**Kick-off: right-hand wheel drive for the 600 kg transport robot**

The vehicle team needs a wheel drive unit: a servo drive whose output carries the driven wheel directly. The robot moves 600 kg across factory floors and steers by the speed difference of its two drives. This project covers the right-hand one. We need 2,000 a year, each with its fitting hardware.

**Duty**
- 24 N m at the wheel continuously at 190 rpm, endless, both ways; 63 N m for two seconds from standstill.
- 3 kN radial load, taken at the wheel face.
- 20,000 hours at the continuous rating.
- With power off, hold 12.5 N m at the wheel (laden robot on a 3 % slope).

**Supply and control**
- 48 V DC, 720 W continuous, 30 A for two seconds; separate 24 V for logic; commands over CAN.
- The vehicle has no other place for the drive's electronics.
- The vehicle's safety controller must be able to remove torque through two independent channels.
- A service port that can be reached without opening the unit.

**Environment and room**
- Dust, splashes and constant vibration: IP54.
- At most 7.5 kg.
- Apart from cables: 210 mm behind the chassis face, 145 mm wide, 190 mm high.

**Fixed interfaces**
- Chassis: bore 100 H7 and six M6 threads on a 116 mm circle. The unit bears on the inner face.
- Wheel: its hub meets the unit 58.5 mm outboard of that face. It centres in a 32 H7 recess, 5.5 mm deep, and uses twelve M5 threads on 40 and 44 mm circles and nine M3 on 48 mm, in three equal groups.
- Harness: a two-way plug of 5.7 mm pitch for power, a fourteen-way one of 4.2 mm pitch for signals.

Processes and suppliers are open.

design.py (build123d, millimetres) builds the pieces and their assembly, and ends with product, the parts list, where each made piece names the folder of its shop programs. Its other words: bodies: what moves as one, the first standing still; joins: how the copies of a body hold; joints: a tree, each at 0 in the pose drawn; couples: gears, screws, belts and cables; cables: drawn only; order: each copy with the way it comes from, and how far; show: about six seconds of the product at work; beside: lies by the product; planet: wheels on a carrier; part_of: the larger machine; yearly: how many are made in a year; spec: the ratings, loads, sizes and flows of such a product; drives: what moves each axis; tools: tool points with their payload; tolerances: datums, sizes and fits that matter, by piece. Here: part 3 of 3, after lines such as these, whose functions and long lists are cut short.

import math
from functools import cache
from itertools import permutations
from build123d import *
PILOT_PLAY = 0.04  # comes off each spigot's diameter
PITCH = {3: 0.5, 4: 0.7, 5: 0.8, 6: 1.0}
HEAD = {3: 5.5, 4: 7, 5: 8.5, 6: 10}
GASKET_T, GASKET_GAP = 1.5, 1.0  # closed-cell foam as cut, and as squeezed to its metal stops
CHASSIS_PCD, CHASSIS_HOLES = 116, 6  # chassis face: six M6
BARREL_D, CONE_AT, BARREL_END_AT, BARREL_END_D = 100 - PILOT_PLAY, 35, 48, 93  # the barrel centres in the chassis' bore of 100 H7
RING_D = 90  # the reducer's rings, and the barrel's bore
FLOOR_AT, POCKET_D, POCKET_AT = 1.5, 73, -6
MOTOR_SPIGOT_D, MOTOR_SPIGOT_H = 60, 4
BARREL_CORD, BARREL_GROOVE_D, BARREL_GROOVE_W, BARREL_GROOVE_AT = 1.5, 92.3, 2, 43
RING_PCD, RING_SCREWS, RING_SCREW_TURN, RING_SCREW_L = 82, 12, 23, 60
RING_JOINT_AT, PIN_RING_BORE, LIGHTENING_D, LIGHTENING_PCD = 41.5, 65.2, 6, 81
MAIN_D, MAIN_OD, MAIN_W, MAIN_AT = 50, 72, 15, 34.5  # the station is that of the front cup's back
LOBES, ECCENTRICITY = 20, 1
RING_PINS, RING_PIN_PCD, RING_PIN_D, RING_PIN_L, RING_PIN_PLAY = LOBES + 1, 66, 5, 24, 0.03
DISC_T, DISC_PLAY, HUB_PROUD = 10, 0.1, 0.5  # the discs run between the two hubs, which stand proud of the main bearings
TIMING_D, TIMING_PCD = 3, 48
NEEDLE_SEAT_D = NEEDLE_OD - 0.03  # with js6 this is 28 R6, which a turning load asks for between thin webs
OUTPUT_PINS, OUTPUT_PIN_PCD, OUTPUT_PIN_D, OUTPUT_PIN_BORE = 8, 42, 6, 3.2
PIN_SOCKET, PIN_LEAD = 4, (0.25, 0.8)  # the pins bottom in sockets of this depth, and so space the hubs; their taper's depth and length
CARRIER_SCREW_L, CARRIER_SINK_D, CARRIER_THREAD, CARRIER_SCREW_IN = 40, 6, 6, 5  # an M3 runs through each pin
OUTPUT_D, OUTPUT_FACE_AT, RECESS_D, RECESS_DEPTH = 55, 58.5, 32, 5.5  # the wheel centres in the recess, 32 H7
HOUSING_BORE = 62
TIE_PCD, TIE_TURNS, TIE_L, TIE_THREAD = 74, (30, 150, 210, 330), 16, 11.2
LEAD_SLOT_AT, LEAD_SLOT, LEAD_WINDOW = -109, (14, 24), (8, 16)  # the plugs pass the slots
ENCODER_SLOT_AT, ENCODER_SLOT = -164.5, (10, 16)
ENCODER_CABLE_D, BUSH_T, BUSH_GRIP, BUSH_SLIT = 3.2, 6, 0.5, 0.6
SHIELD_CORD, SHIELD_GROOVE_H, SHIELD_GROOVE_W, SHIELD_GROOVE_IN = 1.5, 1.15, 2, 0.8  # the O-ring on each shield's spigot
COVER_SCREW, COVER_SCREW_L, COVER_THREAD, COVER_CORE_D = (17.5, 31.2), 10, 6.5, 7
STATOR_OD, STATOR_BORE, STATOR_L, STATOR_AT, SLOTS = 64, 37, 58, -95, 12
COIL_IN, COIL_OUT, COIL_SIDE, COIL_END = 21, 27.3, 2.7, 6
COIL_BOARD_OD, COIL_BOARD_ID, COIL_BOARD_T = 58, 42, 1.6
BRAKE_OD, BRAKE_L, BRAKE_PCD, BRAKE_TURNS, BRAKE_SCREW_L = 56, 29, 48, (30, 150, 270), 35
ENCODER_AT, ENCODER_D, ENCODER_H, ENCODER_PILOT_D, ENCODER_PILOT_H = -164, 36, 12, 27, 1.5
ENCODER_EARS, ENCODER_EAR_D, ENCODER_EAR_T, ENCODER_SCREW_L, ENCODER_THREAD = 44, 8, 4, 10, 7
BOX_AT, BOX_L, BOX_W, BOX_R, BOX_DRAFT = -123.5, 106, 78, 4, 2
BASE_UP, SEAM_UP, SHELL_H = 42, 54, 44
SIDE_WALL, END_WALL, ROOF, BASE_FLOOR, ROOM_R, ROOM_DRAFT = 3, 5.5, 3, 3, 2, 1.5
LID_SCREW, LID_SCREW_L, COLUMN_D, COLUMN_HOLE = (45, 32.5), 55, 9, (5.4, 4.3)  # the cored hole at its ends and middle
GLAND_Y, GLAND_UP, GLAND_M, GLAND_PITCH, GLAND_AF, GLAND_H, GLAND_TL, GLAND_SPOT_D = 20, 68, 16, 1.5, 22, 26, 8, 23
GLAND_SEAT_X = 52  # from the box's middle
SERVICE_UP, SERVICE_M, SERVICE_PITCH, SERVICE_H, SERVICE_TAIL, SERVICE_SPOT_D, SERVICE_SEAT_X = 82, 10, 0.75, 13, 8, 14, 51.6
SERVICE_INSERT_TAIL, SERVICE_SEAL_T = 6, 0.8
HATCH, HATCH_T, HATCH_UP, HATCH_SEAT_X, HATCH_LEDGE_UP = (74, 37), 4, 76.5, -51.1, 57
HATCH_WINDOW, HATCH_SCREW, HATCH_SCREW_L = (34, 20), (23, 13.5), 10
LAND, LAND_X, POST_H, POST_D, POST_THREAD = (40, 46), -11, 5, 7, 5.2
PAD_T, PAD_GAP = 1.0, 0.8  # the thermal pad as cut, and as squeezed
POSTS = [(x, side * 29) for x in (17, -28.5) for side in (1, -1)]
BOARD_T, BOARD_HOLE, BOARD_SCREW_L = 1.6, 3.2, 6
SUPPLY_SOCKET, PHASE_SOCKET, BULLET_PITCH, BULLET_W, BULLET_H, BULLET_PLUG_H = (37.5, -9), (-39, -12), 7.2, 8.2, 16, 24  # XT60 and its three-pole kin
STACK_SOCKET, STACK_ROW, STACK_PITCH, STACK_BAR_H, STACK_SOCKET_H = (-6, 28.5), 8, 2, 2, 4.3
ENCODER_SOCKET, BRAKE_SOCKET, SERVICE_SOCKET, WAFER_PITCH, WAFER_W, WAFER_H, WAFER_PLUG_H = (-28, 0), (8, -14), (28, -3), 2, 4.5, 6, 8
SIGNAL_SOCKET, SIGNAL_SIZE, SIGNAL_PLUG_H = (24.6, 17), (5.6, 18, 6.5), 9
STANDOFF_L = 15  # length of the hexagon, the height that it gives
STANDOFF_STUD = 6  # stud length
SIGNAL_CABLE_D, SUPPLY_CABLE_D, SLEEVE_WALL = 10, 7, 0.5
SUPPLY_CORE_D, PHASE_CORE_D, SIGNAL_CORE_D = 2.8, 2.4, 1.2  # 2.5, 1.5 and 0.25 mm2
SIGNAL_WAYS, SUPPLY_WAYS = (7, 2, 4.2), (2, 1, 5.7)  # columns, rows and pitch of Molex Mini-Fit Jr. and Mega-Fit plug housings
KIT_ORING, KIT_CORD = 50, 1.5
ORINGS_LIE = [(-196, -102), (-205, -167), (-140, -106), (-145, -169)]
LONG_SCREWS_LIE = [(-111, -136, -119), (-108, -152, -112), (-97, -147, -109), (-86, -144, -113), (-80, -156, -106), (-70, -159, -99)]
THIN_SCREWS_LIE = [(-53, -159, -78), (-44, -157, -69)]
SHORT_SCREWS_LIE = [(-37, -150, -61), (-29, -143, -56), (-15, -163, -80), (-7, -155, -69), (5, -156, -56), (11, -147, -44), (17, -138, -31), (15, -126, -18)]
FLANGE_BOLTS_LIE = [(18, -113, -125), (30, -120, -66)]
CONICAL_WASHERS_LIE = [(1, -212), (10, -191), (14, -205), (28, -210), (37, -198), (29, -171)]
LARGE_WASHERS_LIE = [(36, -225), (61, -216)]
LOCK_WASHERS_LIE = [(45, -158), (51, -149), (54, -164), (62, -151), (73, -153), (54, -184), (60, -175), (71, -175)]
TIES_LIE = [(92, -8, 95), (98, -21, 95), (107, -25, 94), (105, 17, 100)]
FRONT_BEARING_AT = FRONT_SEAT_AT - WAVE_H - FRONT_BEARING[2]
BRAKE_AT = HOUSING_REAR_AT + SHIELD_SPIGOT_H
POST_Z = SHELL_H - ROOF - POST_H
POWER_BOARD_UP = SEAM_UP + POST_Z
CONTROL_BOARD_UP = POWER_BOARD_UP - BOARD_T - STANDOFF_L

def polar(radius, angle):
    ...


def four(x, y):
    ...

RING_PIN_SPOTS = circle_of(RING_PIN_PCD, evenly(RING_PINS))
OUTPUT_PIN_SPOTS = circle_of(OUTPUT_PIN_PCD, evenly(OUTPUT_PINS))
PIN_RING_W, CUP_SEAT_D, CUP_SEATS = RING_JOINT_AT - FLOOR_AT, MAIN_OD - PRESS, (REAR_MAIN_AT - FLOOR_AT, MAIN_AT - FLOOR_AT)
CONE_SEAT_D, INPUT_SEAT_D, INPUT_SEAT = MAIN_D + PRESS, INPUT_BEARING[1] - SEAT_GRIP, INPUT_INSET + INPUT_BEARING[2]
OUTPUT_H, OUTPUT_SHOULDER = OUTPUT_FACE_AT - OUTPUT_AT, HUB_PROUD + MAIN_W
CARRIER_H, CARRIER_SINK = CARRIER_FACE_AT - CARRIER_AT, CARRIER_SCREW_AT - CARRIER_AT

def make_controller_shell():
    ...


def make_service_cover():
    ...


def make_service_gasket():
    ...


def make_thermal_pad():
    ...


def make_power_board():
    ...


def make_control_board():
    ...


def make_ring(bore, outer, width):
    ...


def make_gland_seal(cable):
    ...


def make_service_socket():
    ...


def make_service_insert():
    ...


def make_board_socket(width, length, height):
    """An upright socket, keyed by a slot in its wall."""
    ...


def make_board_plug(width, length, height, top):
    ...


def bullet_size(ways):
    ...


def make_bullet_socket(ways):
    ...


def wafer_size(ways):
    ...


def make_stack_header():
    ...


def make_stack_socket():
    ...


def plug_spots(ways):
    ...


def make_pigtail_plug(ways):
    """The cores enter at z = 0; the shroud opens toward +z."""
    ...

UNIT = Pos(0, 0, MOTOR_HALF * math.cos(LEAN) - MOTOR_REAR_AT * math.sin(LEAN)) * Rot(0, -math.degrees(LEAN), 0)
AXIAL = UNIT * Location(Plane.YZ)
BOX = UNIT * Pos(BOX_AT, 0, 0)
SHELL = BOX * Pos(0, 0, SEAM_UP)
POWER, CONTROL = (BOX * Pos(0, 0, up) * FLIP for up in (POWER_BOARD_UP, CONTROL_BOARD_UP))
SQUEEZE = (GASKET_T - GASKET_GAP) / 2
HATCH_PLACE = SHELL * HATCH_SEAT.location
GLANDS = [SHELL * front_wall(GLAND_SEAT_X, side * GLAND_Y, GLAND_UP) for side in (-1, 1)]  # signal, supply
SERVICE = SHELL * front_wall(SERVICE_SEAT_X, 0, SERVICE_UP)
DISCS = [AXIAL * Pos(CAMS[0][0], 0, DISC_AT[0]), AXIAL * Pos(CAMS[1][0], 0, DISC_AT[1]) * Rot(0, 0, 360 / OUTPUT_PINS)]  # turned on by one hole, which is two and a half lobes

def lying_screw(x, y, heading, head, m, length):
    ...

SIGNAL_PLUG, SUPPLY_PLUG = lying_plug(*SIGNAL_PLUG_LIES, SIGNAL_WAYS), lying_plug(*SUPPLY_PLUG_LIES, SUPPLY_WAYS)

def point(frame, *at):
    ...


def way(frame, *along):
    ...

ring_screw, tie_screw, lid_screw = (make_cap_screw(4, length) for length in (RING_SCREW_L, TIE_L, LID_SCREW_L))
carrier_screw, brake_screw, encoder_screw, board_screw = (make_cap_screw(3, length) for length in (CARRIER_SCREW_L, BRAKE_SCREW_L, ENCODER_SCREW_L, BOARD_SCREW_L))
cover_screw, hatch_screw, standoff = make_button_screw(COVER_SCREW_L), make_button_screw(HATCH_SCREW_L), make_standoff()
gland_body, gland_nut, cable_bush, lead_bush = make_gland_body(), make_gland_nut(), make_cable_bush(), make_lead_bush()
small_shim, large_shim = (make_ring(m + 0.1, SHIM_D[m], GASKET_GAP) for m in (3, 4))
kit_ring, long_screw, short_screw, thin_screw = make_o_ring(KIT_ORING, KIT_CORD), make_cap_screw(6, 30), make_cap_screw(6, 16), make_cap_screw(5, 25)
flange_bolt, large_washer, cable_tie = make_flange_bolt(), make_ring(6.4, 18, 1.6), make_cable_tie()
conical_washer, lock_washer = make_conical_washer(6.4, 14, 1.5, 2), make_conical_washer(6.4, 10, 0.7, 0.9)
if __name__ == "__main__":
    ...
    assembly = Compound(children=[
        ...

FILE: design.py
        SHELL * make_controller_shell(),  # Controller shell-1
        *[SHELL * Pos(*spot, SHELL_H) * lid_screw for spot in four(*LID_SCREW)],  # Lid screw
        HATCH_PLACE * Pos(0, 0, -SQUEEZE) * make_service_gasket(),  # Service gasket-1
        *[HATCH_PLACE * Pos(*spot) * small_shim for spot in four(*HATCH_SCREW)],  # Service cover shim
        HATCH_PLACE * Pos(0, 0, GASKET_GAP) * make_service_cover(),  # Service cover-1
        *[HATCH_PLACE * Pos(*spot, GASKET_GAP + HATCH_T) * hatch_screw for spot in four(*HATCH_SCREW)],  # Service cover screw, thread lock
        SHELL * Pos(LAND_X, 0, POST_Z - (PAD_T - PAD_GAP) / 2) * make_thermal_pad(),  # Thermal pad-1
        POWER * make_power_board(),  # Power board-1
        *[POWER * Pos(*spot, BOARD_T) * standoff for spot in POSTS],  # Standoff, thread lock
        CONTROL * make_control_board(),  # Control board-1
        *[CONTROL * Pos(*spot, BOARD_T) * board_screw for spot in POSTS],  # Board screw, thread lock
        POWER * Pos(*STACK_SOCKET, BOARD_T) * make_stack_header(),  # Stacking header-1
        CONTROL * Pos(*STACK_SOCKET) * make_stack_socket(),  # Stacking socket-1
        POWER * Pos(*SUPPLY_SOCKET, BOARD_T) * make_bullet_socket(2),  # Supply socket-1
        POWER * Pos(*SUPPLY_SOCKET, BOARD_T) * make_board_plug(*bullet_size(2), BULLET_PLUG_H),  # Supply board plug-1
        POWER * Pos(*PHASE_SOCKET, BOARD_T) * make_bullet_socket(3),  # Phase socket-1
        POWER * Pos(*PHASE_SOCKET, BOARD_T) * make_board_plug(*bullet_size(3), BULLET_PLUG_H),  # Phase plug-1
        CONTROL * Pos(*ENCODER_SOCKET, BOARD_T) * make_board_socket(*wafer_size(6)),  # Feedback socket-1
        CONTROL * Pos(*ENCODER_SOCKET, BOARD_T) * make_board_plug(*wafer_size(6), WAFER_PLUG_H),  # Feedback plug-1
        CONTROL * Pos(*BRAKE_SOCKET, BOARD_T) * make_board_socket(*wafer_size(4)),  # Auxiliary socket-1
        CONTROL * Pos(*BRAKE_SOCKET, BOARD_T) * make_board_plug(*wafer_size(4), WAFER_PLUG_H),  # Auxiliary plug-1
        CONTROL * Pos(*SERVICE_SOCKET, BOARD_T) * make_board_socket(*wafer_size(3)),  # Service board socket-1
        CONTROL * Pos(*SERVICE_SOCKET, BOARD_T) * make_board_plug(*wafer_size(3), WAFER_PLUG_H),  # Service board plug-1
        CONTROL * Pos(*SIGNAL_SOCKET, BOARD_T) * make_board_socket(*SIGNAL_SIZE),  # Signal socket-1
        CONTROL * Pos(*SIGNAL_SOCKET, BOARD_T) * make_board_plug(*SIGNAL_SIZE, SIGNAL_PLUG_H),  # Signal board plug-1
        *[place * gland_body for place in GLANDS],  # Gland body
        *[place * gland_nut for place in GLANDS],  # Gland nut
        GLANDS[0] * make_gland_seal(SIGNAL_CABLE_D),  # Signal gland seal-1
        GLANDS[1] * make_gland_seal(SUPPLY_CABLE_D),  # Supply gland seal-1
        SERVICE * make_service_socket(),  # Service socket-1
        SERVICE * make_ring(SERVICE_M + 0.1, SERVICE_M + 2, SERVICE_SEAL_T),  # Service socket seal-1
        SERVICE * make_service_insert(),  # Service socket insert-1
        SIGNAL_PLUG * make_pigtail_plug(SIGNAL_WAYS),  # Signal plug-1
        SUPPLY_PLUG * make_pigtail_plug(SUPPLY_WAYS),  # Supply plug-1
        *[Pos(*spot, KIT_CORD / 2) * kit_ring for spot in ORINGS_LIE],  # Kit O-ring
        *[lying_screw(*spot, HEAD[6], 6, 30) * long_screw for spot in LONG_SCREWS_LIE],  # Kit long screw
        *[lying_screw(*spot, HEAD[6], 6, 16) * short_screw for spot in SHORT_SCREWS_LIE],  # Kit short screw
        *[lying_screw(*spot, HEAD[5], 5, 25) * thin_screw for spot in THIN_SCREWS_LIE],  # Kit thin screw
        *[lying_screw(*spot, 11.8, 5, 10) * flange_bolt for spot in FLANGE_BOLTS_LIE],  # Kit flange bolt
        *[Pos(*spot) * conical_washer for spot in CONICAL_WASHERS_LIE],  # Kit conical washer
        *[Pos(*spot) * large_washer for spot in LARGE_WASHERS_LIE],  # Kit large washer
        *[Pos(*spot) * lock_washer for spot in LOCK_WASHERS_LIE],  # Kit lock washer
        *[Pos(x, y) * Rot(0, 0, heading) * cable_tie for x, y, heading in TIES_LIE],  # Kit cable tie
    ])


def copies(name, count, first=1):
    return [f"{name}-{k}" for k in range(first, first + count)]


def one(*names):
    return [f"{name}-1" for name in names]


def made(name, material, finish, **more):
    return {name: {"folder": name.lower().replace(" ", "_"), "material": material, "finish": finish, **more}}


def bought(what, material, finish, grams, **more):
    return {"bought": what, "material": material, "finish": finish, "grams": grams, **more}


def screw(standard, m, length, finish="blackened steel"):
    return {"bought": f"{standard} M{m}x{length}", "finish": finish}


def thread(male, d, pitch, low, high):
    return {"male": male, "d": d, "pitch": pitch, "from": [0, 0, low], "to": [0, 0, high]}


def put(names, along, travel):
    return {"put": one(names) if isinstance(names, str) else names, "from": along, "travel": travel}


def put_group(name, along, travel):
    return put([f"@{name}"], along, travel)


def lead(d, finish, *stops):
    """A cable through stops of (frame, point, direction)."""
    return {"d": d, "finish": finish, "through": [["frame", point(frame, *at), way(frame, *along)] for frame, at, along in stops]}


FRONT, REAR, ABOVE, BELOW = way(UNIT, 1, 0, 0), way(UNIT, -1, 0, 0), way(UNIT, 0, 0, 1), way(UNIT, 0, 0, -1)
TABLE, FORWARD, BACK, RISING, FALLING = Location(), (1, 0, 0), (-1, 0, 0), (0, 0, 1), (0, 0, -1)
BLACK = "#1b1b1d paint"
MOTOR = "frameless servo motor 64 x 58, 12 slots, 10 poles, 48 V, 14 A, 1.75 N m, 4.5 N m peak, 3800 rpm, with thermistor"
BRAKE = "spring-applied brake 2.5 N m, 24 V 11 W, bore 15, 56 x 29, flange"  # a holding brake: 50 N m at the wheel, where a 3 % slope asks 12.5
ENCODER = "sine-cosine motor encoder 36 x 12, bore 8 with flat, 5 V, one period a turn"  # absolute within a turn, so that the rotor's angle is known at power-up
MAIN_BEARING = "taper roller bearing 32910, 50 x 72 x 15, C 36 kN"  # 3 kN at the wheel face put 3.6 kN on the front one: over 100,000 hours at 190 rpm
NEEDLE_BEARING = "needle roller bearing RNA4902, machined outer ring, 20 x 28 x 13, C 12 kN"
GLAND = "cable gland M16 x 1.5, cable 5 to 10 mm, nylon, IP68"
M8_SOCKET = "M8 service socket, 3 poles, long barrel, screw-in M10 x 0.75, potted, with seal ring, 60 V, 3 A"
KIT = (copies("Kit O-ring", 4) + copies("Kit long screw", 6) + copies("Kit short screw", 8) + copies("Kit thin screw", 2) + copies("Kit flange bolt", 2)
       + copies("Kit conical washer", 6) + copies("Kit large washer", 2) + copies("Kit lock washer", 8) + copies("Kit cable tie", 4))
BOARD_PLUGS = [("Supply socket", "Supply board plug", "Power board"), ("Phase socket", "Phase plug", "Power board"), ("Feedback socket", "Feedback plug", "Control board"),
               ("Auxiliary socket", "Auxiliary plug", "Control board"), ("Service board socket", "Service board plug", "Control board"), ("Signal socket", "Signal board plug", "Control board")]

LEAD_X, LEAD_UP, COIL_LEAD_X = LEAD_SLOT_AT - BOX_AT, 24, STATOR_AT - COIL_END - COIL_BOARD_T - BOX_AT
BULLET_UP, WAFER_UP, SIGNAL_UP = POWER_BOARD_UP - BOARD_T - BULLET_PLUG_H, CONTROL_BOARD_UP - BOARD_T - WAFER_PLUG_H, CONTROL_BOARD_UP - BOARD_T - SIGNAL_PLUG_H
FLOOR_UP, LOOP_UP = BASE_UP + BASE_FLOOR, 54
GLAND_END = 1 - GLAND_TL
SIGNAL_RUN = [(1, -18, 135), (61, -13, 133), (115, -4, 113), (159, 9, 73), (192, 22, 29), (198, 25, 21)]  # the last stretch lies in the sleeve
SUPPLY_RUN = [(-25, 20, 133), (30, 20, 129), (79, 18, 107), (129, 14, 73), (164, 11, 46), (189, 10, 31), (197, 10, 26)]
SIGNAL_END, SUPPLY_END = (Location(Plane(run[-1], x_dir=Vector(RISING).cross(Vector(run[-1]) - run[-2]), z_dir=Vector(run[-1]) - run[-2])) for run in (SIGNAL_RUN, SUPPLY_RUN))
SLEEVE_TAIL = 7
CORE_COLOURS = ["red", "blue", "white", "brown", "green", "yellow", "grey", "pink", "violet", "black", "orange", "green", "yellow", "brown"]


def pigtail(d, finish, gland, run, end):
    """The jacket from its gland to its end, and the heat-shrink sleeve there."""
    spots = [Vector(spot) for spot in (point(gland, 0, 0, GLAND_H), *run)]
    arch = [(TABLE, tuple(b), tuple((b - a).normalized() + (c - b).normalized())) for a, b, c in zip(spots, spots[1:], spots[2:-1])]
    sleeve = (end, (0, 0, -math.dist(*run[-2:])), RISING)
    return [lead(d, finish, (gland, (0, 0, GLAND_END), RISING), (gland, (0, 0, GLAND_H), RISING), *arch, sleeve),
            lead(d + 2 * SLEEVE_WALL, "black rubber", sleeve, (end, (0, 0, 0), RISING)),
            lead(0.8 * d, "black rubber", (end, (0, 0, 0), RISING), (end, (0, 0, SLEEVE_TAIL), RISING))]


def signal_core(colour, column, row):
    """Inside the box, a core hangs in a loop from the jacket's end to its way of the board plug. Ways 15 and 16 stay empty."""
    y, far, x = -GLAND_Y + column * SIGNAL_CORE_D, -SIGNAL_SOCKET[1] + (column + 0.5) * WAFER_PITCH, SIGNAL_SOCKET[0] - row * WAFER_PITCH
    return lead(SIGNAL_CORE_D, f"{colour} plastic", (BOX, (GLAND_SEAT_X + GLAND_END, y, GLAND_UP - 2 * row * SIGNAL_CORE_D), BACK), (BOX, (38 + row * WAFER_PITCH, (2 * y + far) / 3, 60), FALLING),
                (BOX, (31.5, (y + 2 * far) / 3, LOOP_UP - row * WAFER_PITCH), BACK), (BOX, (x, far, SIGNAL_UP), RISING))


def supply_core(side, colour):
    y, far, x = GLAND_Y + side * SUPPLY_CORE_D / 2, -SUPPLY_SOCKET[1] + side * BULLET_PITCH / 2, SUPPLY_SOCKET[0]
    return lead(SUPPLY_CORE_D, colour, (BOX, (GLAND_SEAT_X + GLAND_END, y, GLAND_UP), BACK), (BOX, (x - 3, y + 4, 60), (-0.3, 0.5, -1)), (BOX, (x - 2, (y + far) / 2 + 2, 51.5 - 1.5 * side), (0, -1, 0)),
                (BOX, (x, far, BULLET_UP), RISING))


# The motor's leads lie in loops in the base. Each is at least 15 mm longer than it must be to be plugged in with the shell swung up on its edge.

def phase_lead(k, colour):
    x, y, far = LEAD_X + 1.5, 2.6 * k, -PHASE_SOCKET[1] + BULLET_PITCH * k
    return lead(PHASE_CORE_D, colour, (BOX, (COIL_LEAD_X, y, LEAD_UP), BACK), (BOX, (x, y, LEAD_UP + 10), RISING), (BOX, (x, y, FLOOR_UP), RISING),
                (BOX, (x + 4 - 2.6 * k, y + 11, LOOP_UP + 2), (0, 1, 0)), (BOX, (5, 29 - 2.6 * k, LOOP_UP + 1), BACK), (BOX, (-11, 13 - 2.6 * k, LOOP_UP + 1), (-1, -1, 0)),
                (BOX, (PHASE_SOCKET[0] + 10, far, LOOP_UP), BACK), (BOX, (PHASE_SOCKET[0], far, BULLET_UP), RISING))


def thin_lead(way_number, colour, start, heading, x, y):
    """A brake or thermistor lead, up the slot and round its loop to its way of the auxiliary plug."""
    far, up = -BRAKE_SOCKET[1] + WAFER_PITCH * (way_number - 1.5), LOOP_UP - 1 + 1.4 * way_number
    return lead(SIGNAL_CORE_D, colour, (BOX, (start, y, LEAD_UP), heading), (BOX, (x, y, LEAD_UP + 8), RISING), (BOX, (x, y, FLOOR_UP), RISING), (BOX, (x, y - 9, up), (0, -1, 0)),
                (BOX, (7, -27, up), BACK), (BOX, (0, -15, up), (0, 1, 0)), (BOX, (0, far - 9, up), (0, 1, 0)), (BOX, (BRAKE_SOCKET[0], far, WAFER_UP), RISING))

def encoder_cable():
    x = ENCODER_SLOT_AT - BOX_AT
    return lead(ENCODER_CABLE_D, "black plastic", (BOX, (x, 0, ENCODER_D / 2), RISING), (BOX, (x, 0, FLOOR_UP), RISING), (BOX, (x, -11, LOOP_UP + 2), (0, -1, 0)), (BOX, (x + 13, -24, LOOP_UP), FORWARD),
                (BOX, (-17, -24, LOOP_UP), FORWARD), (BOX, (-5, -12, LOOP_UP), (0, 1, 0)), (BOX, (-17, 0, LOOP_UP - 1), BACK), (BOX, (ENCODER_SOCKET[0], 0, WAFER_UP), RISING))


def service_lead(k, colour):
    y, far = 1.5 * k - 1.5, -SERVICE_SOCKET[1] + WAFER_PITCH * k
    return lead(1, colour, (BOX, (SERVICE_SEAT_X - SERVICE_INSERT_TAIL, y, SERVICE_UP), BACK), (BOX, (38, y - 1.5, SERVICE_UP - 6), FALLING), (BOX, (38, y - 1.5, WAFER_UP - 1), FALLING),
                (BOX, (33, (y + far) / 2, WAFER_UP - 6), BACK), (BOX, (SERVICE_SOCKET[0], far, WAFER_UP), RISING))


product = {
    "name": "Wheel drive unit for a mobile robot platform",
    "yearly": 2000,
    "part_of": "600 kg mobile transport robot",
    "pieces": {
        **made("Flange housing", "aluminium 6061-T6", "aluminium"),
        **made("Pin ring", "alloy steel 42CrMo4", "steel"),
        **made("Front ring", "steel C45", "bright steel"),
        **made("Output disc", "alloy steel 42CrMo4", "bright steel"),
        **made("Carrier ring", "steel C45", "steel"),
        **made("Output pin", "bearing steel 100Cr6", "steel"),
        **made("Output roller", "bearing steel 100Cr6", "steel"),
        **made("Lobed disc", "wear steel 450 HB", "steel"),
        **made("Eccentric shaft", "bearing steel 100Cr6", "steel"),
        **made("Rotor shaft", "steel C45", "steel"),
        **made("Motor housing", "aluminium 6063-T6", BLACK),
        **made("Front shield", "aluminium A380", BLACK),
        **made("Rear shield", "aluminium A380", BLACK),
        **made("Rear cover", "aluminium A380", BLACK),
        **made("Controller base", "aluminium A380", BLACK),
        **made("Controller shell", "aluminium A380", BLACK),
        **made("Service cover", "aluminium 5052-H32", BLACK),
        **made("Cover gasket", "foam", "black foam"),
        **made("Cable bush", "rubber NBR", "black rubber"),
        **made("Lead bush", "rubber NBR", "black rubber"),
        **made("Pedestal gasket", "foam", "black foam"),
        **made("Lid gasket", "foam", "black foam"),
        **made("Service gasket", "foam", "black foam"),
        **made("Thermal pad", "silicone", "light blue silicone"),
        **made("Power board", "FR4", "green"),
        **made("Control board", "FR4", "green"),
        "Barrel O-ring": {"bought": f"ORING {RING_D - 1}x{BARREL_CORD}"},
        "Front shield O-ring": {"bought": f"ORING {STATOR_OD - 2 * SHIELD_CORD:g}x{SHIELD_CORD}"},
        "Rear shield O-ring": {"bought": f"ORING {HOUSING_BORE - 2 * SHIELD_CORD:g}x{SHIELD_CORD}"},
        "Motor O-ring": {"bought": f"ORING {MOTOR_SPIGOT_D - 2 * SHIELD_CORD:g}x{SHIELD_CORD}"},
        "Bonded seal": bought("bonded seal M4, 4.5 x 7 x 1, nitrile", "steel with a bonded rubber lip", "blackened steel", 0.15),
        "Rear cover shim": bought("shim ring 3 x 6 x 1, steel, DIN 988", "steel", "blackened steel", 0.17),
        "Service cover shim": bought("shim ring 3 x 6 x 1, steel, DIN 988", "steel", "blackened steel", 0.17),
        "Pedestal shim": bought("shim ring 4 x 8 x 1, steel, DIN 988", "steel", "blackened steel", 0.3),
        "Preload shim": bought("shim ring 50 x 62 x 0.5, steel, DIN 988, picked in steps of 0.02", "steel", "bright steel", 4.1),
        "Ring dowel": bought("hardened dowel pin 4 m6 x 20, steel, ISO 8734", "hardened steel, 60 HRC", "ground steel", 2),
        "Ring pin": bought("hardened and ground pin 5 x 24, bearing steel, 0 to -0.005", "hardened steel, 60 HRC", "ground steel", 3.7),
        "Main bearing outer ring": bought(MAIN_BEARING, "bearing steel 100Cr6", "ground steel", 64),
        "Main bearing inner ring": bought(MAIN_BEARING, "bearing steel 100Cr6 ring and rollers, pressed steel cage", "ground steel", 126),
        "Eccentric bearing cup": bought(NEEDLE_BEARING, "bearing steel 100Cr6", "ground steel", 16.5),
        "Eccentric bearing needles": bought(NEEDLE_BEARING, "bearing steel 100Cr6 needles in a steel cage", "bright steel", 6.5),
        "Input bearing inner ring": {"bought": "BEARING 6002"},
        "Input bearing outer ring": {"bought": "BEARING 6002"},
        "Front bearing inner ring": {"bought": "BEARING 6002"},
        "Front bearing outer ring": {"bought": "BEARING 6002"},
        "Rear bearing inner ring": {"bought": "BEARING 6201"},
        "Rear bearing outer ring": {"bought": "BEARING 6201"},
        "Output seal": bought("rotary shaft seal 55 x 65 x 6, type AS, fkm", "rubber FKM", "#3d2429 rubber", 9),
        "Input seal": bought("rotary shaft seal 15 x 26 x 7, type AS, fkm", "rubber FKM", "#3d2429 rubber", 5.5),
        "Centre plug": bought("steel sealing cap 19 x 6, press-in", "steel DC01", "bright steel", 5),
        "Wave washer": bought("wave spring washer for a 32 mm bearing seat, 31.6 x 26.4 x 0.4, 50 N", "spring steel", "bright steel", 0.7, flexible=True),
        "Bore circlip": bought("bore circlip DIN 472 32 x 1.2, groove 33.7 x 1.3", "spring steel", "blackened spring steel", 2.3, flexible=True),
        "Shaft circlip": bought("shaft circlip DIN 471 12 x 1, groove 11.5 x 1.1", "spring steel", "blackened spring steel", 0.5, flexible=True),
        "Stub key": bought("parallel key DIN6885 A 3 x 3 x 16, steel C45", "steel C45", "bright steel", 1.1),
        "Brake key": bought("parallel key DIN6885 A 5 x 5 x 12, steel C45", "steel C45", "bright steel", 2.1),
        "Stator": bought(MOTOR, "laminated silicon steel", "steel", 606),
        "Stator windings": bought(MOTOR, "copper, potted", "copper", 205),
        "Coil connection ring": bought(MOTOR, "glass-epoxy board", "green", 5),
        "Rotor core": bought(MOTOR, "steel", "steel", 180),
        "Rotor magnets": bought(MOTOR, "neodymium magnets", "nickel", 116),
        "Rotor wrap": bought(MOTOR, "aramid fibre in epoxy", "#c9b458 plastic", 2.6),
        "Brake body": bought(BRAKE, "mild steel S235", "blackened steel", 281),
        "Brake armature": bought(BRAKE, "mild steel S235", "nitrided grey steel", 42),
        "Brake disc": bought(BRAKE, "steel hub, aluminium disc with linings", "black linings", 32),
        "Encoder case": bought(ENCODER, "aluminium", "aluminium", 26),
        "Encoder rotor": bought(ENCODER, "steel", "steel", 8),
        # All of it shakes with the vehicle. The locking compound also seals the threads that go through a wall.
        "Ring screw, thread lock": screw("ISO4762", 4, RING_SCREW_L),
        "Carrier screw, thread lock": screw("ISO4762", 3, CARRIER_SCREW_L),
        "Motor screw, thread lock": screw("ISO4762", 5, TIE_L),
        "Front shield screw, thread lock": screw("ISO10642", 4, TIE_L),
        "Rear shield screw, thread lock": screw("ISO4762", 4, TIE_L),
        "Pedestal screw, thread lock": screw("ISO4762", 4, TIE_L),
        "Lid screw": screw("ISO4762", 4, LID_SCREW_L),  # eleven diameters of stretch keep it tight
        "Brake screw, thread lock": screw("ISO4762", 3, BRAKE_SCREW_L),
        "Encoder screw, thread lock": screw("ISO4762", 3, ENCODER_SCREW_L),
        "Encoder hub screw, thread lock": screw("ISO4762", 3, ENCODER_SCREW_L),
        "Board screw, thread lock": screw("ISO4762", 3, BOARD_SCREW_L, "zinc steel"),
        "Rear cover screw, thread lock": screw("ISO7380", 3, COVER_SCREW_L),
        "Service cover screw, thread lock": screw("ISO7380", 3, HATCH_SCREW_L),
        "Standoff, thread lock": bought("male-female hexagon standoff M3 x 15 + 6, 5.5 across flats, brass", "brass", "brass", 3.3,
                           threads=[thread(True, 3, PITCH[3], -0.75, -STANDOFF_STUD), thread(False, 3, PITCH[3], STANDOFF_L, STANDOFF_L - STANDOFF_STUD)]),
        "Stacking header": bought("pin header 2x8, 2 mm pitch, straight, long pins", "pa66", "black plastic", 0.8),
        "Stacking socket": bought("pin header, female 2x8, 2 mm pitch, 4.3 mm high", "pa66", "black plastic", 0.5),
        "Supply socket": bought("bullet connector XT60, 2 poles, board socket, 60 V, 30 A, 60 A peak", "pa66", "yellow plastic", 3.2),
        "Supply board plug": bought("bullet connector XT60, 2 poles, cable plug, 60 V, 30 A, 60 A peak", "pa66", "yellow plastic", 3.4),
        "Phase socket": bought("bullet connector, 3 poles, board socket, 60 V, 30 A, 60 A peak", "pa66", "yellow plastic", 4.6),
        "Phase plug": bought("bullet connector, 3 poles, cable plug, 60 V, 30 A, 60 A peak", "pa66", "yellow plastic", 5),
        "Feedback socket": bought("JST PH connector, 6 ways, board socket, 2 A", "pa66", "white plastic", 0.4),
        "Feedback plug": bought("JST PH connector, 6 ways, cable plug, 2 A", "pa66", "white plastic", 0.3),
        "Auxiliary socket": bought("JST PH connector, 4 ways, board socket, 2 A", "pa66", "white plastic", 0.3),
        "Auxiliary plug": bought("JST PH connector, 4 ways, cable plug, 2 A", "pa66", "white plastic", 0.2),
        "Service board socket": bought("JST PH connector, 3 ways, board socket, 2 A", "pa66", "white plastic", 0.2),
        "Service board plug": bought("JST PH connector, 3 ways, cable plug, 2 A", "pa66", "white plastic", 0.2),
        "Signal socket": bought("JST PHD connector, 16 ways, top-entry board socket, 3 A", "pa66", "white plastic", 1.2),
        "Signal board plug": bought("JST PHD connector, 16 ways, cable plug, 3 A", "pa66", "white plastic", 0.8),
        "Gland body": bought(GLAND, "pa6", "black plastic", 4.2, threads=[thread(True, GLAND_M, GLAND_PITCH, 1, GLAND_END)]),
        "Gland nut": bought(GLAND, "pa6", "black plastic", 3),
        "Signal gland seal": bought(GLAND, "rubber", "black", 1.5),
        "Supply gland seal": bought(GLAND, "rubber", "black", 2),
        "Service socket": bought(M8_SOCKET, "brass, black nickel plated", "dark grey steel", 6, threads=[thread(True, SERVICE_M, SERVICE_PITCH, 0, -SERVICE_TAIL)]),
        "Service socket seal": bought(M8_SOCKET, "rubber", "black", 0.05),
        "Service socket insert": bought(M8_SOCKET, "pa66", "black plastic", 1.3),
        "Signal plug": bought("Mini-Fit Jr. plug, 14 ways, 4.2 mm pitch, with crimped contacts, 9 A", "pa66", "#d9d9cb plastic", 9),
        "Supply plug": bought("Mega-Fit plug, 2 ways, 5.7 mm pitch, with crimped contacts, 30 A", "pa66", "#d6d8c0 plastic", 4),
        "Kit O-ring": {"bought": f"ORING {KIT_ORING}x{KIT_CORD}"},
        "Kit long screw": screw("ISO4762", 6, 30, "zinc steel"),
        "Kit short screw": screw("ISO4762", 6, 16, "zinc steel"),
        "Kit thin screw": screw("ISO4762", 5, 25, "zinc steel"),
        "Kit flange bolt": bought("hex flange bolt M5 x 10, class 8.8, zinc plated, DIN 6921", "steel, class 8.8", "zinc steel", 4.2),
        "Kit conical washer": bought("conical spring washer DIN 6796, M6, 14 x 1.5", "spring steel", "grey steel", 1.4),
        "Kit large washer": bought("large or penny washer ISO7093 M6, 18 x 1.6, zinc steel", "steel", "zinc steel", 2.8),
        "Kit lock washer": bought("serrated safety washer S6, 10 x 0.7", "spring steel", "dark grey steel", 0.25),
        "Kit cable tie": bought("open nylon tie, 200 long and 2.5 wide, with a bent tip", "pa66", "#dcdcd6 plastic", 0.6),
    },
    # The output rollers also spin on their pins, the ring pins in their grooves, and the needles run between cam and cup
    "bodies": {
        "frame": one("Flange housing"),
        "output": one("Output disc", "Centre plug", "Carrier ring", "Preload shim") + copies("Main bearing inner ring", 2) + copies("Input bearing outer ring", 2)
        + copies("Output pin", OUTPUT_PINS) + copies("Output roller", OUTPUT_PINS) + copies("Carrier screw, thread lock", OUTPUT_PINS),
        "rotor": one("Rotor shaft", "Rotor core", "Rotor magnets", "Rotor wrap", "Stub key", "Brake key", "Brake disc", "Front bearing inner ring", "Rear bearing inner ring", "Shaft circlip",
                     "Encoder rotor", "Encoder hub screw, thread lock", "Eccentric shaft") + copies("Input bearing inner ring", 2) + copies("Eccentric bearing needles", 2),
        "front disc": ["Lobed disc-1", "Eccentric bearing cup-1"],
        "rear disc": ["Lobed disc-2", "Eccentric bearing cup-2"],
    },
    "joins": [
        ["Ring dowel-1", "Flange housing-1", "press"], ["Output seal-1", "Front ring-1", "press"], ["Centre plug-1", "Output disc-1", "press"],
        *[[cup, "Pin ring-1", "press"] for cup in copies("Main bearing outer ring", 2)],
        *[[ring, hub, "press"] for name in ("Main bearing inner ring", "Input bearing outer ring") for ring, hub in zip(copies(name, 2), one("Output disc", "Carrier ring"))],
        *[[pin, "Output disc-1", "press"] for pin in copies("Output pin", OUTPUT_PINS)],
        *[[cup, disc, "press"] for cup, disc in zip(copies("Eccentric bearing cup", 2), copies("Lobed disc", 2))],
        ["Front bearing inner ring-1", "Rotor shaft-1", "press"], ["Rear bearing inner ring-1", "Rotor shaft-1", "press"], ["Input seal-1", "Front shield-1", "press"],
        ["Bore circlip-1", "Rear shield-1", "snap"], ["Shaft circlip-1", "Rotor shaft-1", "snap"],
        ["Cable bush-1", "Rear shield-1", "press"], ["Cable bush-2", "Controller base-1", "press"],
        ["Lead bush-1", "Motor housing-1", "press"], ["Lead bush-2", "Controller base-1", "press"],
        ["Stator-1", "Motor housing-1", "press"], ["Rotor core-1", "Rotor shaft-1", "glue"],
        ["Thermal pad-1", "Controller shell-1", "glue"],  # it only clings by its tacky face until the board presses on it
        ["Stacking header-1", "Power board-1", "solder"], ["Stacking socket-1", "Control board-1", "solder"],
        *[[*one(socket, board), "solder"] for socket, _, board in BOARD_PLUGS],
        *[[*one(plug, socket), "press"] for socket, plug, _ in BOARD_PLUGS],  # held by the springs of their contacts
    ],
    "joints": [
        {"name": "wheel", "type": "hinge", "on": "frame", "moves": "output", "at": point(AXIAL, 0, 0, MAIN_AT + MAIN_W / 2), "axis": FRONT},
        {"name": "rotor", "type": "hinge", "on": "frame", "moves": "rotor", "at": point(AXIAL, 0, 0, FRONT_BEARING_AT), "axis": FRONT},
        {"name": "front disc", "type": "hinge", "on": "rotor", "moves": "front disc", "at": point(DISCS[0], 0, 0, DISC_T / 2), "axis": FRONT},
        {"name": "rear disc", "type": "hinge", "on": "rotor", "moves": "rear disc", "at": point(DISCS[1], 0, 0, DISC_T / 2), "axis": FRONT},
    ],
    # The ratio comes from 20 lobes that roll on 21 ring pins; the discs' holes hand their slow turn to the rollers, and those pairs are named here
    "couples": [
        {"follows": "rotor", "drive": "wheel", "ratio": -LOBES, "between": ["Lobed disc-1", "Output roller-1"], "planet": True},
        {"follows": "front disc", "drive": "wheel", "ratio": RING_PINS, "between": ["Lobed disc-1", "Output roller-1"]},
        {"follows": "rear disc", "drive": "wheel", "ratio": RING_PINS, "between": ["Lobed disc-2", "Output roller-1"]},
    ],
    # 1.75 and 4.5 N m at the motor, times 20, at 80 % efficiency, are 28 and 72 N m, which leaves a margin for cold grease; 3800 rpm are 190 at the wheel
    "drives": [{"joint": "wheel", "by": ["Stator-1", "Rotor core-1"], "rated": 24, "peak": 63, "speed": 1140, "brake": True}],
    # Rails: 48 V from the vehicle's battery, 15 A at the rated point, by the supply pigtail to the power board, which fuses it and makes 12 V, 0.1 A for the gate drivers.
    #   The processor holds the battery's current to 30 A, for two seconds, which gives the peak torque up to 130 rpm; above 58 V it stops feeding back and shorts the windings.
    #   24 V, 0.7 A from the vehicle, by the signal pigtail to the control board, which makes 5 V and 3.3 V. Its return has a resistor and a fuse, so that it can't carry the motor's current.
    # Motor: three half bridges on the power board, three phase leads, 12 A rated and 32 A peak. Its thermistor: two leads to the auxiliary plug and the processor.
    # Brake: 24 V, 0.46 A through a switch in each of its two leads, from the auxiliary plug; an 18 V clamp lets it close quickly.
    # Encoder: 5 V, 50 mA and two signal pairs, one cable to the feedback plug; the pairs go on to the vehicle in the signal pigtail.
    # Stop: at the stop button, the vehicle's safety controller has the motor brake to rest, then opens two safe-torque-off channels in the signal pigtail (stop category 1).
    #   Without the processor, the first blocks the gate signals and the brake's low switch, the second cuts the gate drivers' 12 V and the brake's high switch.
    #   The brake closes by its springs with either, and when the 24 V fail; only then does it have to stop a moving vehicle.
    # Service socket: three leads to the processor's serial port.
    "cables": [
        *pigtail(SIGNAL_CABLE_D, "#5f7179 plastic", GLANDS[0], SIGNAL_RUN, SIGNAL_END),
        *pigtail(SUPPLY_CABLE_D, "#66686b plastic", GLANDS[1], SUPPLY_RUN, SUPPLY_END),
        *[lead(SIGNAL_CORE_D, f"{colour} plastic", (SIGNAL_END, (x / 5, y / 2, SLEEVE_TAIL), (x / 14, 0, 1)), (SIGNAL_PLUG, (x, y, 0), (x / 20, 0, 1)))
          for colour, (x, y) in zip(CORE_COLOURS, plug_spots(SIGNAL_WAYS))],
        *[lead(SUPPLY_CORE_D, colour, (SUPPLY_END, (math.copysign(SUPPLY_CORE_D / 2, x), 0, SLEEVE_TAIL), RISING), (SUPPLY_PLUG, (x, y, 0), RISING))
          for colour, (x, y) in zip(("red plastic", "black plastic"), plug_spots(SUPPLY_WAYS))],
        *[signal_core(colour, x / SIGNAL_WAYS[2], y / SIGNAL_WAYS[2]) for colour, (x, y) in zip(CORE_COLOURS, plug_spots(SIGNAL_WAYS))],
        supply_core(1, "red plastic"), supply_core(-1, "black plastic"),
        phase_lead(-1, "brown plastic"), phase_lead(0, "black plastic"), phase_lead(1, "grey plastic"),
        thin_lead(0, "red plastic", BRAKE_AT + BRAKE_L - BOX_AT, FORWARD, LEAD_X - 2, -4.7), thin_lead(1, "blue plastic", BRAKE_AT + BRAKE_L - BOX_AT, FORWARD, LEAD_X - 2, -6.1),
        thin_lead(2, "white plastic", COIL_LEAD_X, BACK, LEAD_X + 2, -4.7), thin_lead(3, "white plastic", COIL_LEAD_X, BACK, LEAD_X + 2, -6.1),
        encoder_cable(),
        service_lead(-1, "brown plastic"), service_lead(0, "blue plastic"), service_lead(1, "black plastic"),
    ],
    "order": [
        {"group": "front disc", "steps": [{"put": ["Lobed disc-1"]}, put(["Eccentric bearing cup-1", "Eccentric bearing needles-1"], REAR, 14)]},
        {"group": "rear disc", "steps": [{"put": ["Lobed disc-2"]}, put(["Eccentric bearing cup-2", "Eccentric bearing needles-2"], REAR, 14)]},
        {"group": "pin ring", "steps": [{"put": one("Pin ring")}, put("Main bearing outer ring", FRONT, 10), put(copies("Ring pin", RING_PINS), REAR, 35)]},
        {"group": "carrier", "steps": [
            {"put": one("Carrier ring")},
            put("Preload shim", FRONT, 18),
            put(["Main bearing inner ring-2"], FRONT, 18),
            put(["Input bearing inner ring-2", "Input bearing outer ring-2"], FRONT, 13)]},
        # The gear is built up on the output disc, which lies on its face. The carrier's screws close it to a cartridge that can be run and handled.
        {"group": "gear", "steps": [
            {"put": one("Output disc")},
            put("Main bearing inner ring", REAR, 18),
            put(one("Input bearing inner ring", "Input bearing outer ring"), REAR, 13),
            put(copies("Output pin", OUTPUT_PINS), REAR, 6),
            put(copies("Output roller", OUTPUT_PINS), REAR, 30),
            put_group("pin ring", REAR, 42),
            put_group("front disc", REAR, 36),
            put("Eccentric shaft", REAR, 47),
            put_group("rear disc", REAR, 24),
            put(["Main bearing outer ring-2"], REAR, 13),
            put_group("carrier", REAR, 15),
            put(copies("Carrier screw, thread lock", OUTPUT_PINS), REAR, 52)]},
        {"group": "front shield", "steps": [{"put": one("Front shield")}, put("Input seal", REAR, 22), put("Wave washer", REAR, 15), put("Front shield O-ring", REAR, 12), put("Motor O-ring", FRONT, 6)]},
        {"group": "rear shield", "steps": [
            {"put": one("Rear shield")},
            put("Rear shield O-ring", FRONT, 5),
            put(one("Rear bearing inner ring", "Rear bearing outer ring"), FRONT, 16),
            put("Bore circlip", FRONT, 6)]},
        # The brake is slid onto its key in the open, lifted by 24 V, and stays lifted until its screws are tight.
        {"group": "rotor", "steps": [
            {"put": one("Rotor shaft")},
            put(one("Rotor core", "Rotor magnets", "Rotor wrap"), FRONT, 142),
            put(one("Front bearing inner ring", "Front bearing outer ring"), FRONT, 75),
            put(one("Stub key", "Brake key"), ABOVE, 6),
            put(one("Brake body", "Brake armature", "Brake disc"), REAR, 55),
            put_group("rear shield", REAR, 25),
            put(copies("Brake screw, thread lock", 3), FRONT, 38),
            put("Shaft circlip", REAR, 20)]},
        {"group": "cover gasket", "steps": [{"put": one("Cover gasket")}, put(copies("Rear cover shim", 4), REAR, 3)]},
        {"group": "pedestal gasket", "steps": [{"put": one("Pedestal gasket")}, put(copies("Pedestal shim", 4), ABOVE, 3)]},
        {"group": "service gasket", "steps": [{"put": one("Service gasket")}, put(copies("Service cover shim", 4), REAR, 3)]},
        {"group": "motor", "steps": [
            {"put": one("Motor housing")},
            put(one("Stator", "Stator windings", "Coil connection ring"), FRONT, 86),  # into the housing at 150 C
            put_group("front shield", FRONT, 14),
            put(copies("Front shield screw, thread lock", 4), FRONT, 18),
            put_group("rotor", REAR, 198),
            put(copies("Rear shield screw, thread lock", 4), REAR, 32),
            put(one("Encoder case", "Encoder rotor"), REAR, 20),
            put(copies("Encoder screw, thread lock", 2) + one("Encoder hub screw, thread lock"), REAR, 25),
            put("Cable bush", ABOVE, 6),
            put_group("cover gasket", REAR, 5),
            put("Rear cover", REAR, 5),
            put(copies("Rear cover screw, thread lock", 4), REAR, 12)]},
        {"group": "power board", "steps": [{"put": one("Power board")}, put(one("Stacking header", "Supply socket", "Phase socket"), BELOW, 5)]},
        {"group": "control board", "steps": [
            {"put": one("Control board")},
            put(one("Feedback socket", "Auxiliary socket", "Service board socket", "Signal socket"), BELOW, 5),
            put("Stacking socket", ABOVE, 5)]},
        {"group": "controller", "steps": [
            {"put": one("Controller shell")},
            put("Thermal pad", BELOW, 40),
            put_group("power board", BELOW, 40),
            put(copies("Standoff, thread lock", 4), BELOW, 45),
            put_group("control board", BELOW, 28),
            put(copies("Board screw, thread lock", 4), BELOW, 28),
            put(["Gland body-1", "Gland nut-1", "Signal gland seal-1"], FRONT, 12),
            put(["Gland body-2", "Gland nut-2", "Supply gland seal-1"], FRONT, 12),
            put(one("Service socket", "Service socket seal", "Service socket insert"), FRONT, 12),
            # The pigtails are fed through their glands from inside, with the board plugs on.
            # The phase, feedback and auxiliary plugs hang on the motor's leads, and go in only as the shell is brought to the base
            put(one("Supply board plug", "Signal board plug", "Phase plug", "Feedback plug", "Auxiliary plug", "Service board plug"), BELOW, 36)]},
        {"put": one("Flange housing")},
        put("Ring dowel", REAR, 22),
        put("Barrel O-ring", FRONT, 12),
        put_group("gear", FRONT, 60),
        put("Front ring", FRONT, 30),
        put(copies("Bonded seal", RING_SCREWS), FRONT, 10),
        put(copies("Ring screw, thread lock", RING_SCREWS), FRONT, 68),
        put(one("Output seal", "Centre plug"), FRONT, 14),  # the reducer's 25 g of grease are in by now, and are no piece here
        put_group("motor", REAR, 60),
        put(copies("Motor screw, thread lock", 4), REAR, 18),
        put(["Lead bush-1"], ABOVE, 8),
        put_group("pedestal gasket", ABOVE, 10),
        put("Controller base", ABOVE, 10),
        put(copies("Pedestal screw, thread lock", 4), ABOVE, 28),
        put(["Cable bush-2", "Lead bush-2"], ABOVE, 15),
        put("Lid gasket", ABOVE, 10),
        put_group("controller", ABOVE, 10),
        put(copies("Lid screw", 4), ABOVE, 60),
        put_group("service gasket", REAR, 5),
        put("Service cover", REAR, 5),
        put(copies("Service cover screw, thread lock", 4), REAR, 10),
        put(one("Signal plug", "Supply plug"), RISING, 20),  # the pigtails' crimped contacts are clicked into them last
        put(KIT, RISING, 20),
    ],
    "beside": KIT,
    "show": [{"move": {"wheel": 180}, "seconds": 3}, {"move": {"wheel": -90}, "seconds": 3}],
    # The wheel's share of the laden vehicle. The wheel is dished, so that it runs over the main bearing; here its load stands at the wheel face, which is worse
    "tools": [{"on": "Output disc-1", "at": point(AXIAL, 0, 0, OUTPUT_FACE_AT), "payload_kg": 300}],
    "tolerances": {
        "Flange housing": {"datums": [[POCKET_D / 2 + 1.5, 0, FLOOR_AT], [RING_D / 2, 0, CONE_AT / 2]],
                           "features": [{"at": [RING_D / 2, 0, CONE_AT / 2], "size": "H7"}, {"at": [BARREL_D / 2, 0, CONE_AT / 2], "size": "js7"},
                                        {"at": [MOTOR_SPIGOT_D / 2, 0, POCKET_AT - 3], "size": "H7", "position": 0.05}]},
        "Pin ring": {"datums": [[(MAIN_OD + PIN_RING_BORE) / 4 * c for c in polar(1, 180 / RING_PINS)] + [CUP_SEATS[1]], [CUP_SEAT_D / 2, 0, CUP_SEATS[1] + 3]],
                     "features": [{"at": [(RING_D - PILOT_PLAY) / 2, 0, PIN_RING_W / 2], "size": "js6"}, {"at": [CUP_SEAT_D / 2, 0, CUP_SEATS[0] / 2], "position": 0.01},
                                  *[{"at": [*spot, PIN_RING_W / 2], "position": 0.02} for spot in RING_PIN_SPOTS]]},
        "Lobed disc": {"datums": [[*polar(TIMING_PCD / 2, -180 / OUTPUT_PINS), DISC_T], [NEEDLE_SEAT_D / 2, 0, DISC_T / 2]],
                       "features": [{"at": [NEEDLE_SEAT_D / 2, 0, DISC_T / 2], "size": "js6"}, *[{"at": [*spot, DISC_T / 2], "position": 0.02} for spot in OUTPUT_PIN_SPOTS]]},
        "Carrier ring": {"datums": [[CONE_SEAT_D / 2 - 8, 0, CARRIER_H], [CONE_SEAT_D / 2, 0, CARRIER_H / 2]],
                         "features": [{"at": [INPUT_SEAT_D / 2, 0, CARRIER_H - INPUT_SEAT / 2], "position": 0.01},
                                      *[{"at": [*spot, CARRIER_H - PIN_SOCKET / 2], "position": 0.02} for spot in OUTPUT_PIN_SPOTS]]},
        "Output disc": {"datums": [[CONE_SEAT_D / 2 - 8, 0, 0], [CONE_SEAT_D / 2, 0, OUTPUT_SHOULDER / 2]],
                        "features": [{"at": [INPUT_SEAT_D / 2, 0, INPUT_SEAT / 2], "position": 0.01}, {"at": [RECESS_D / 2, 0, OUTPUT_H - 2], "size": "H7"},
                                     *[{"at": [*spot, PIN_SOCKET / 2], "position": 0.02} for spot in OUTPUT_PIN_SPOTS]]},
    },
    "spec": {"grams": 5870, "volts": 48, "watts": 720, "ip": 54, "rpm": 3800,
             "mates": [["Flange housing-1", f"PCD {CHASSIS_PCD}"]],
             "loads": [{"on": "Output disc-1", "newtons": 3000, "way": ABOVE, "at": point(AXIAL, 0, 0, OUTPUT_FACE_AT)}, {"joint": "wheel", "newton_metres": 63}]},
}
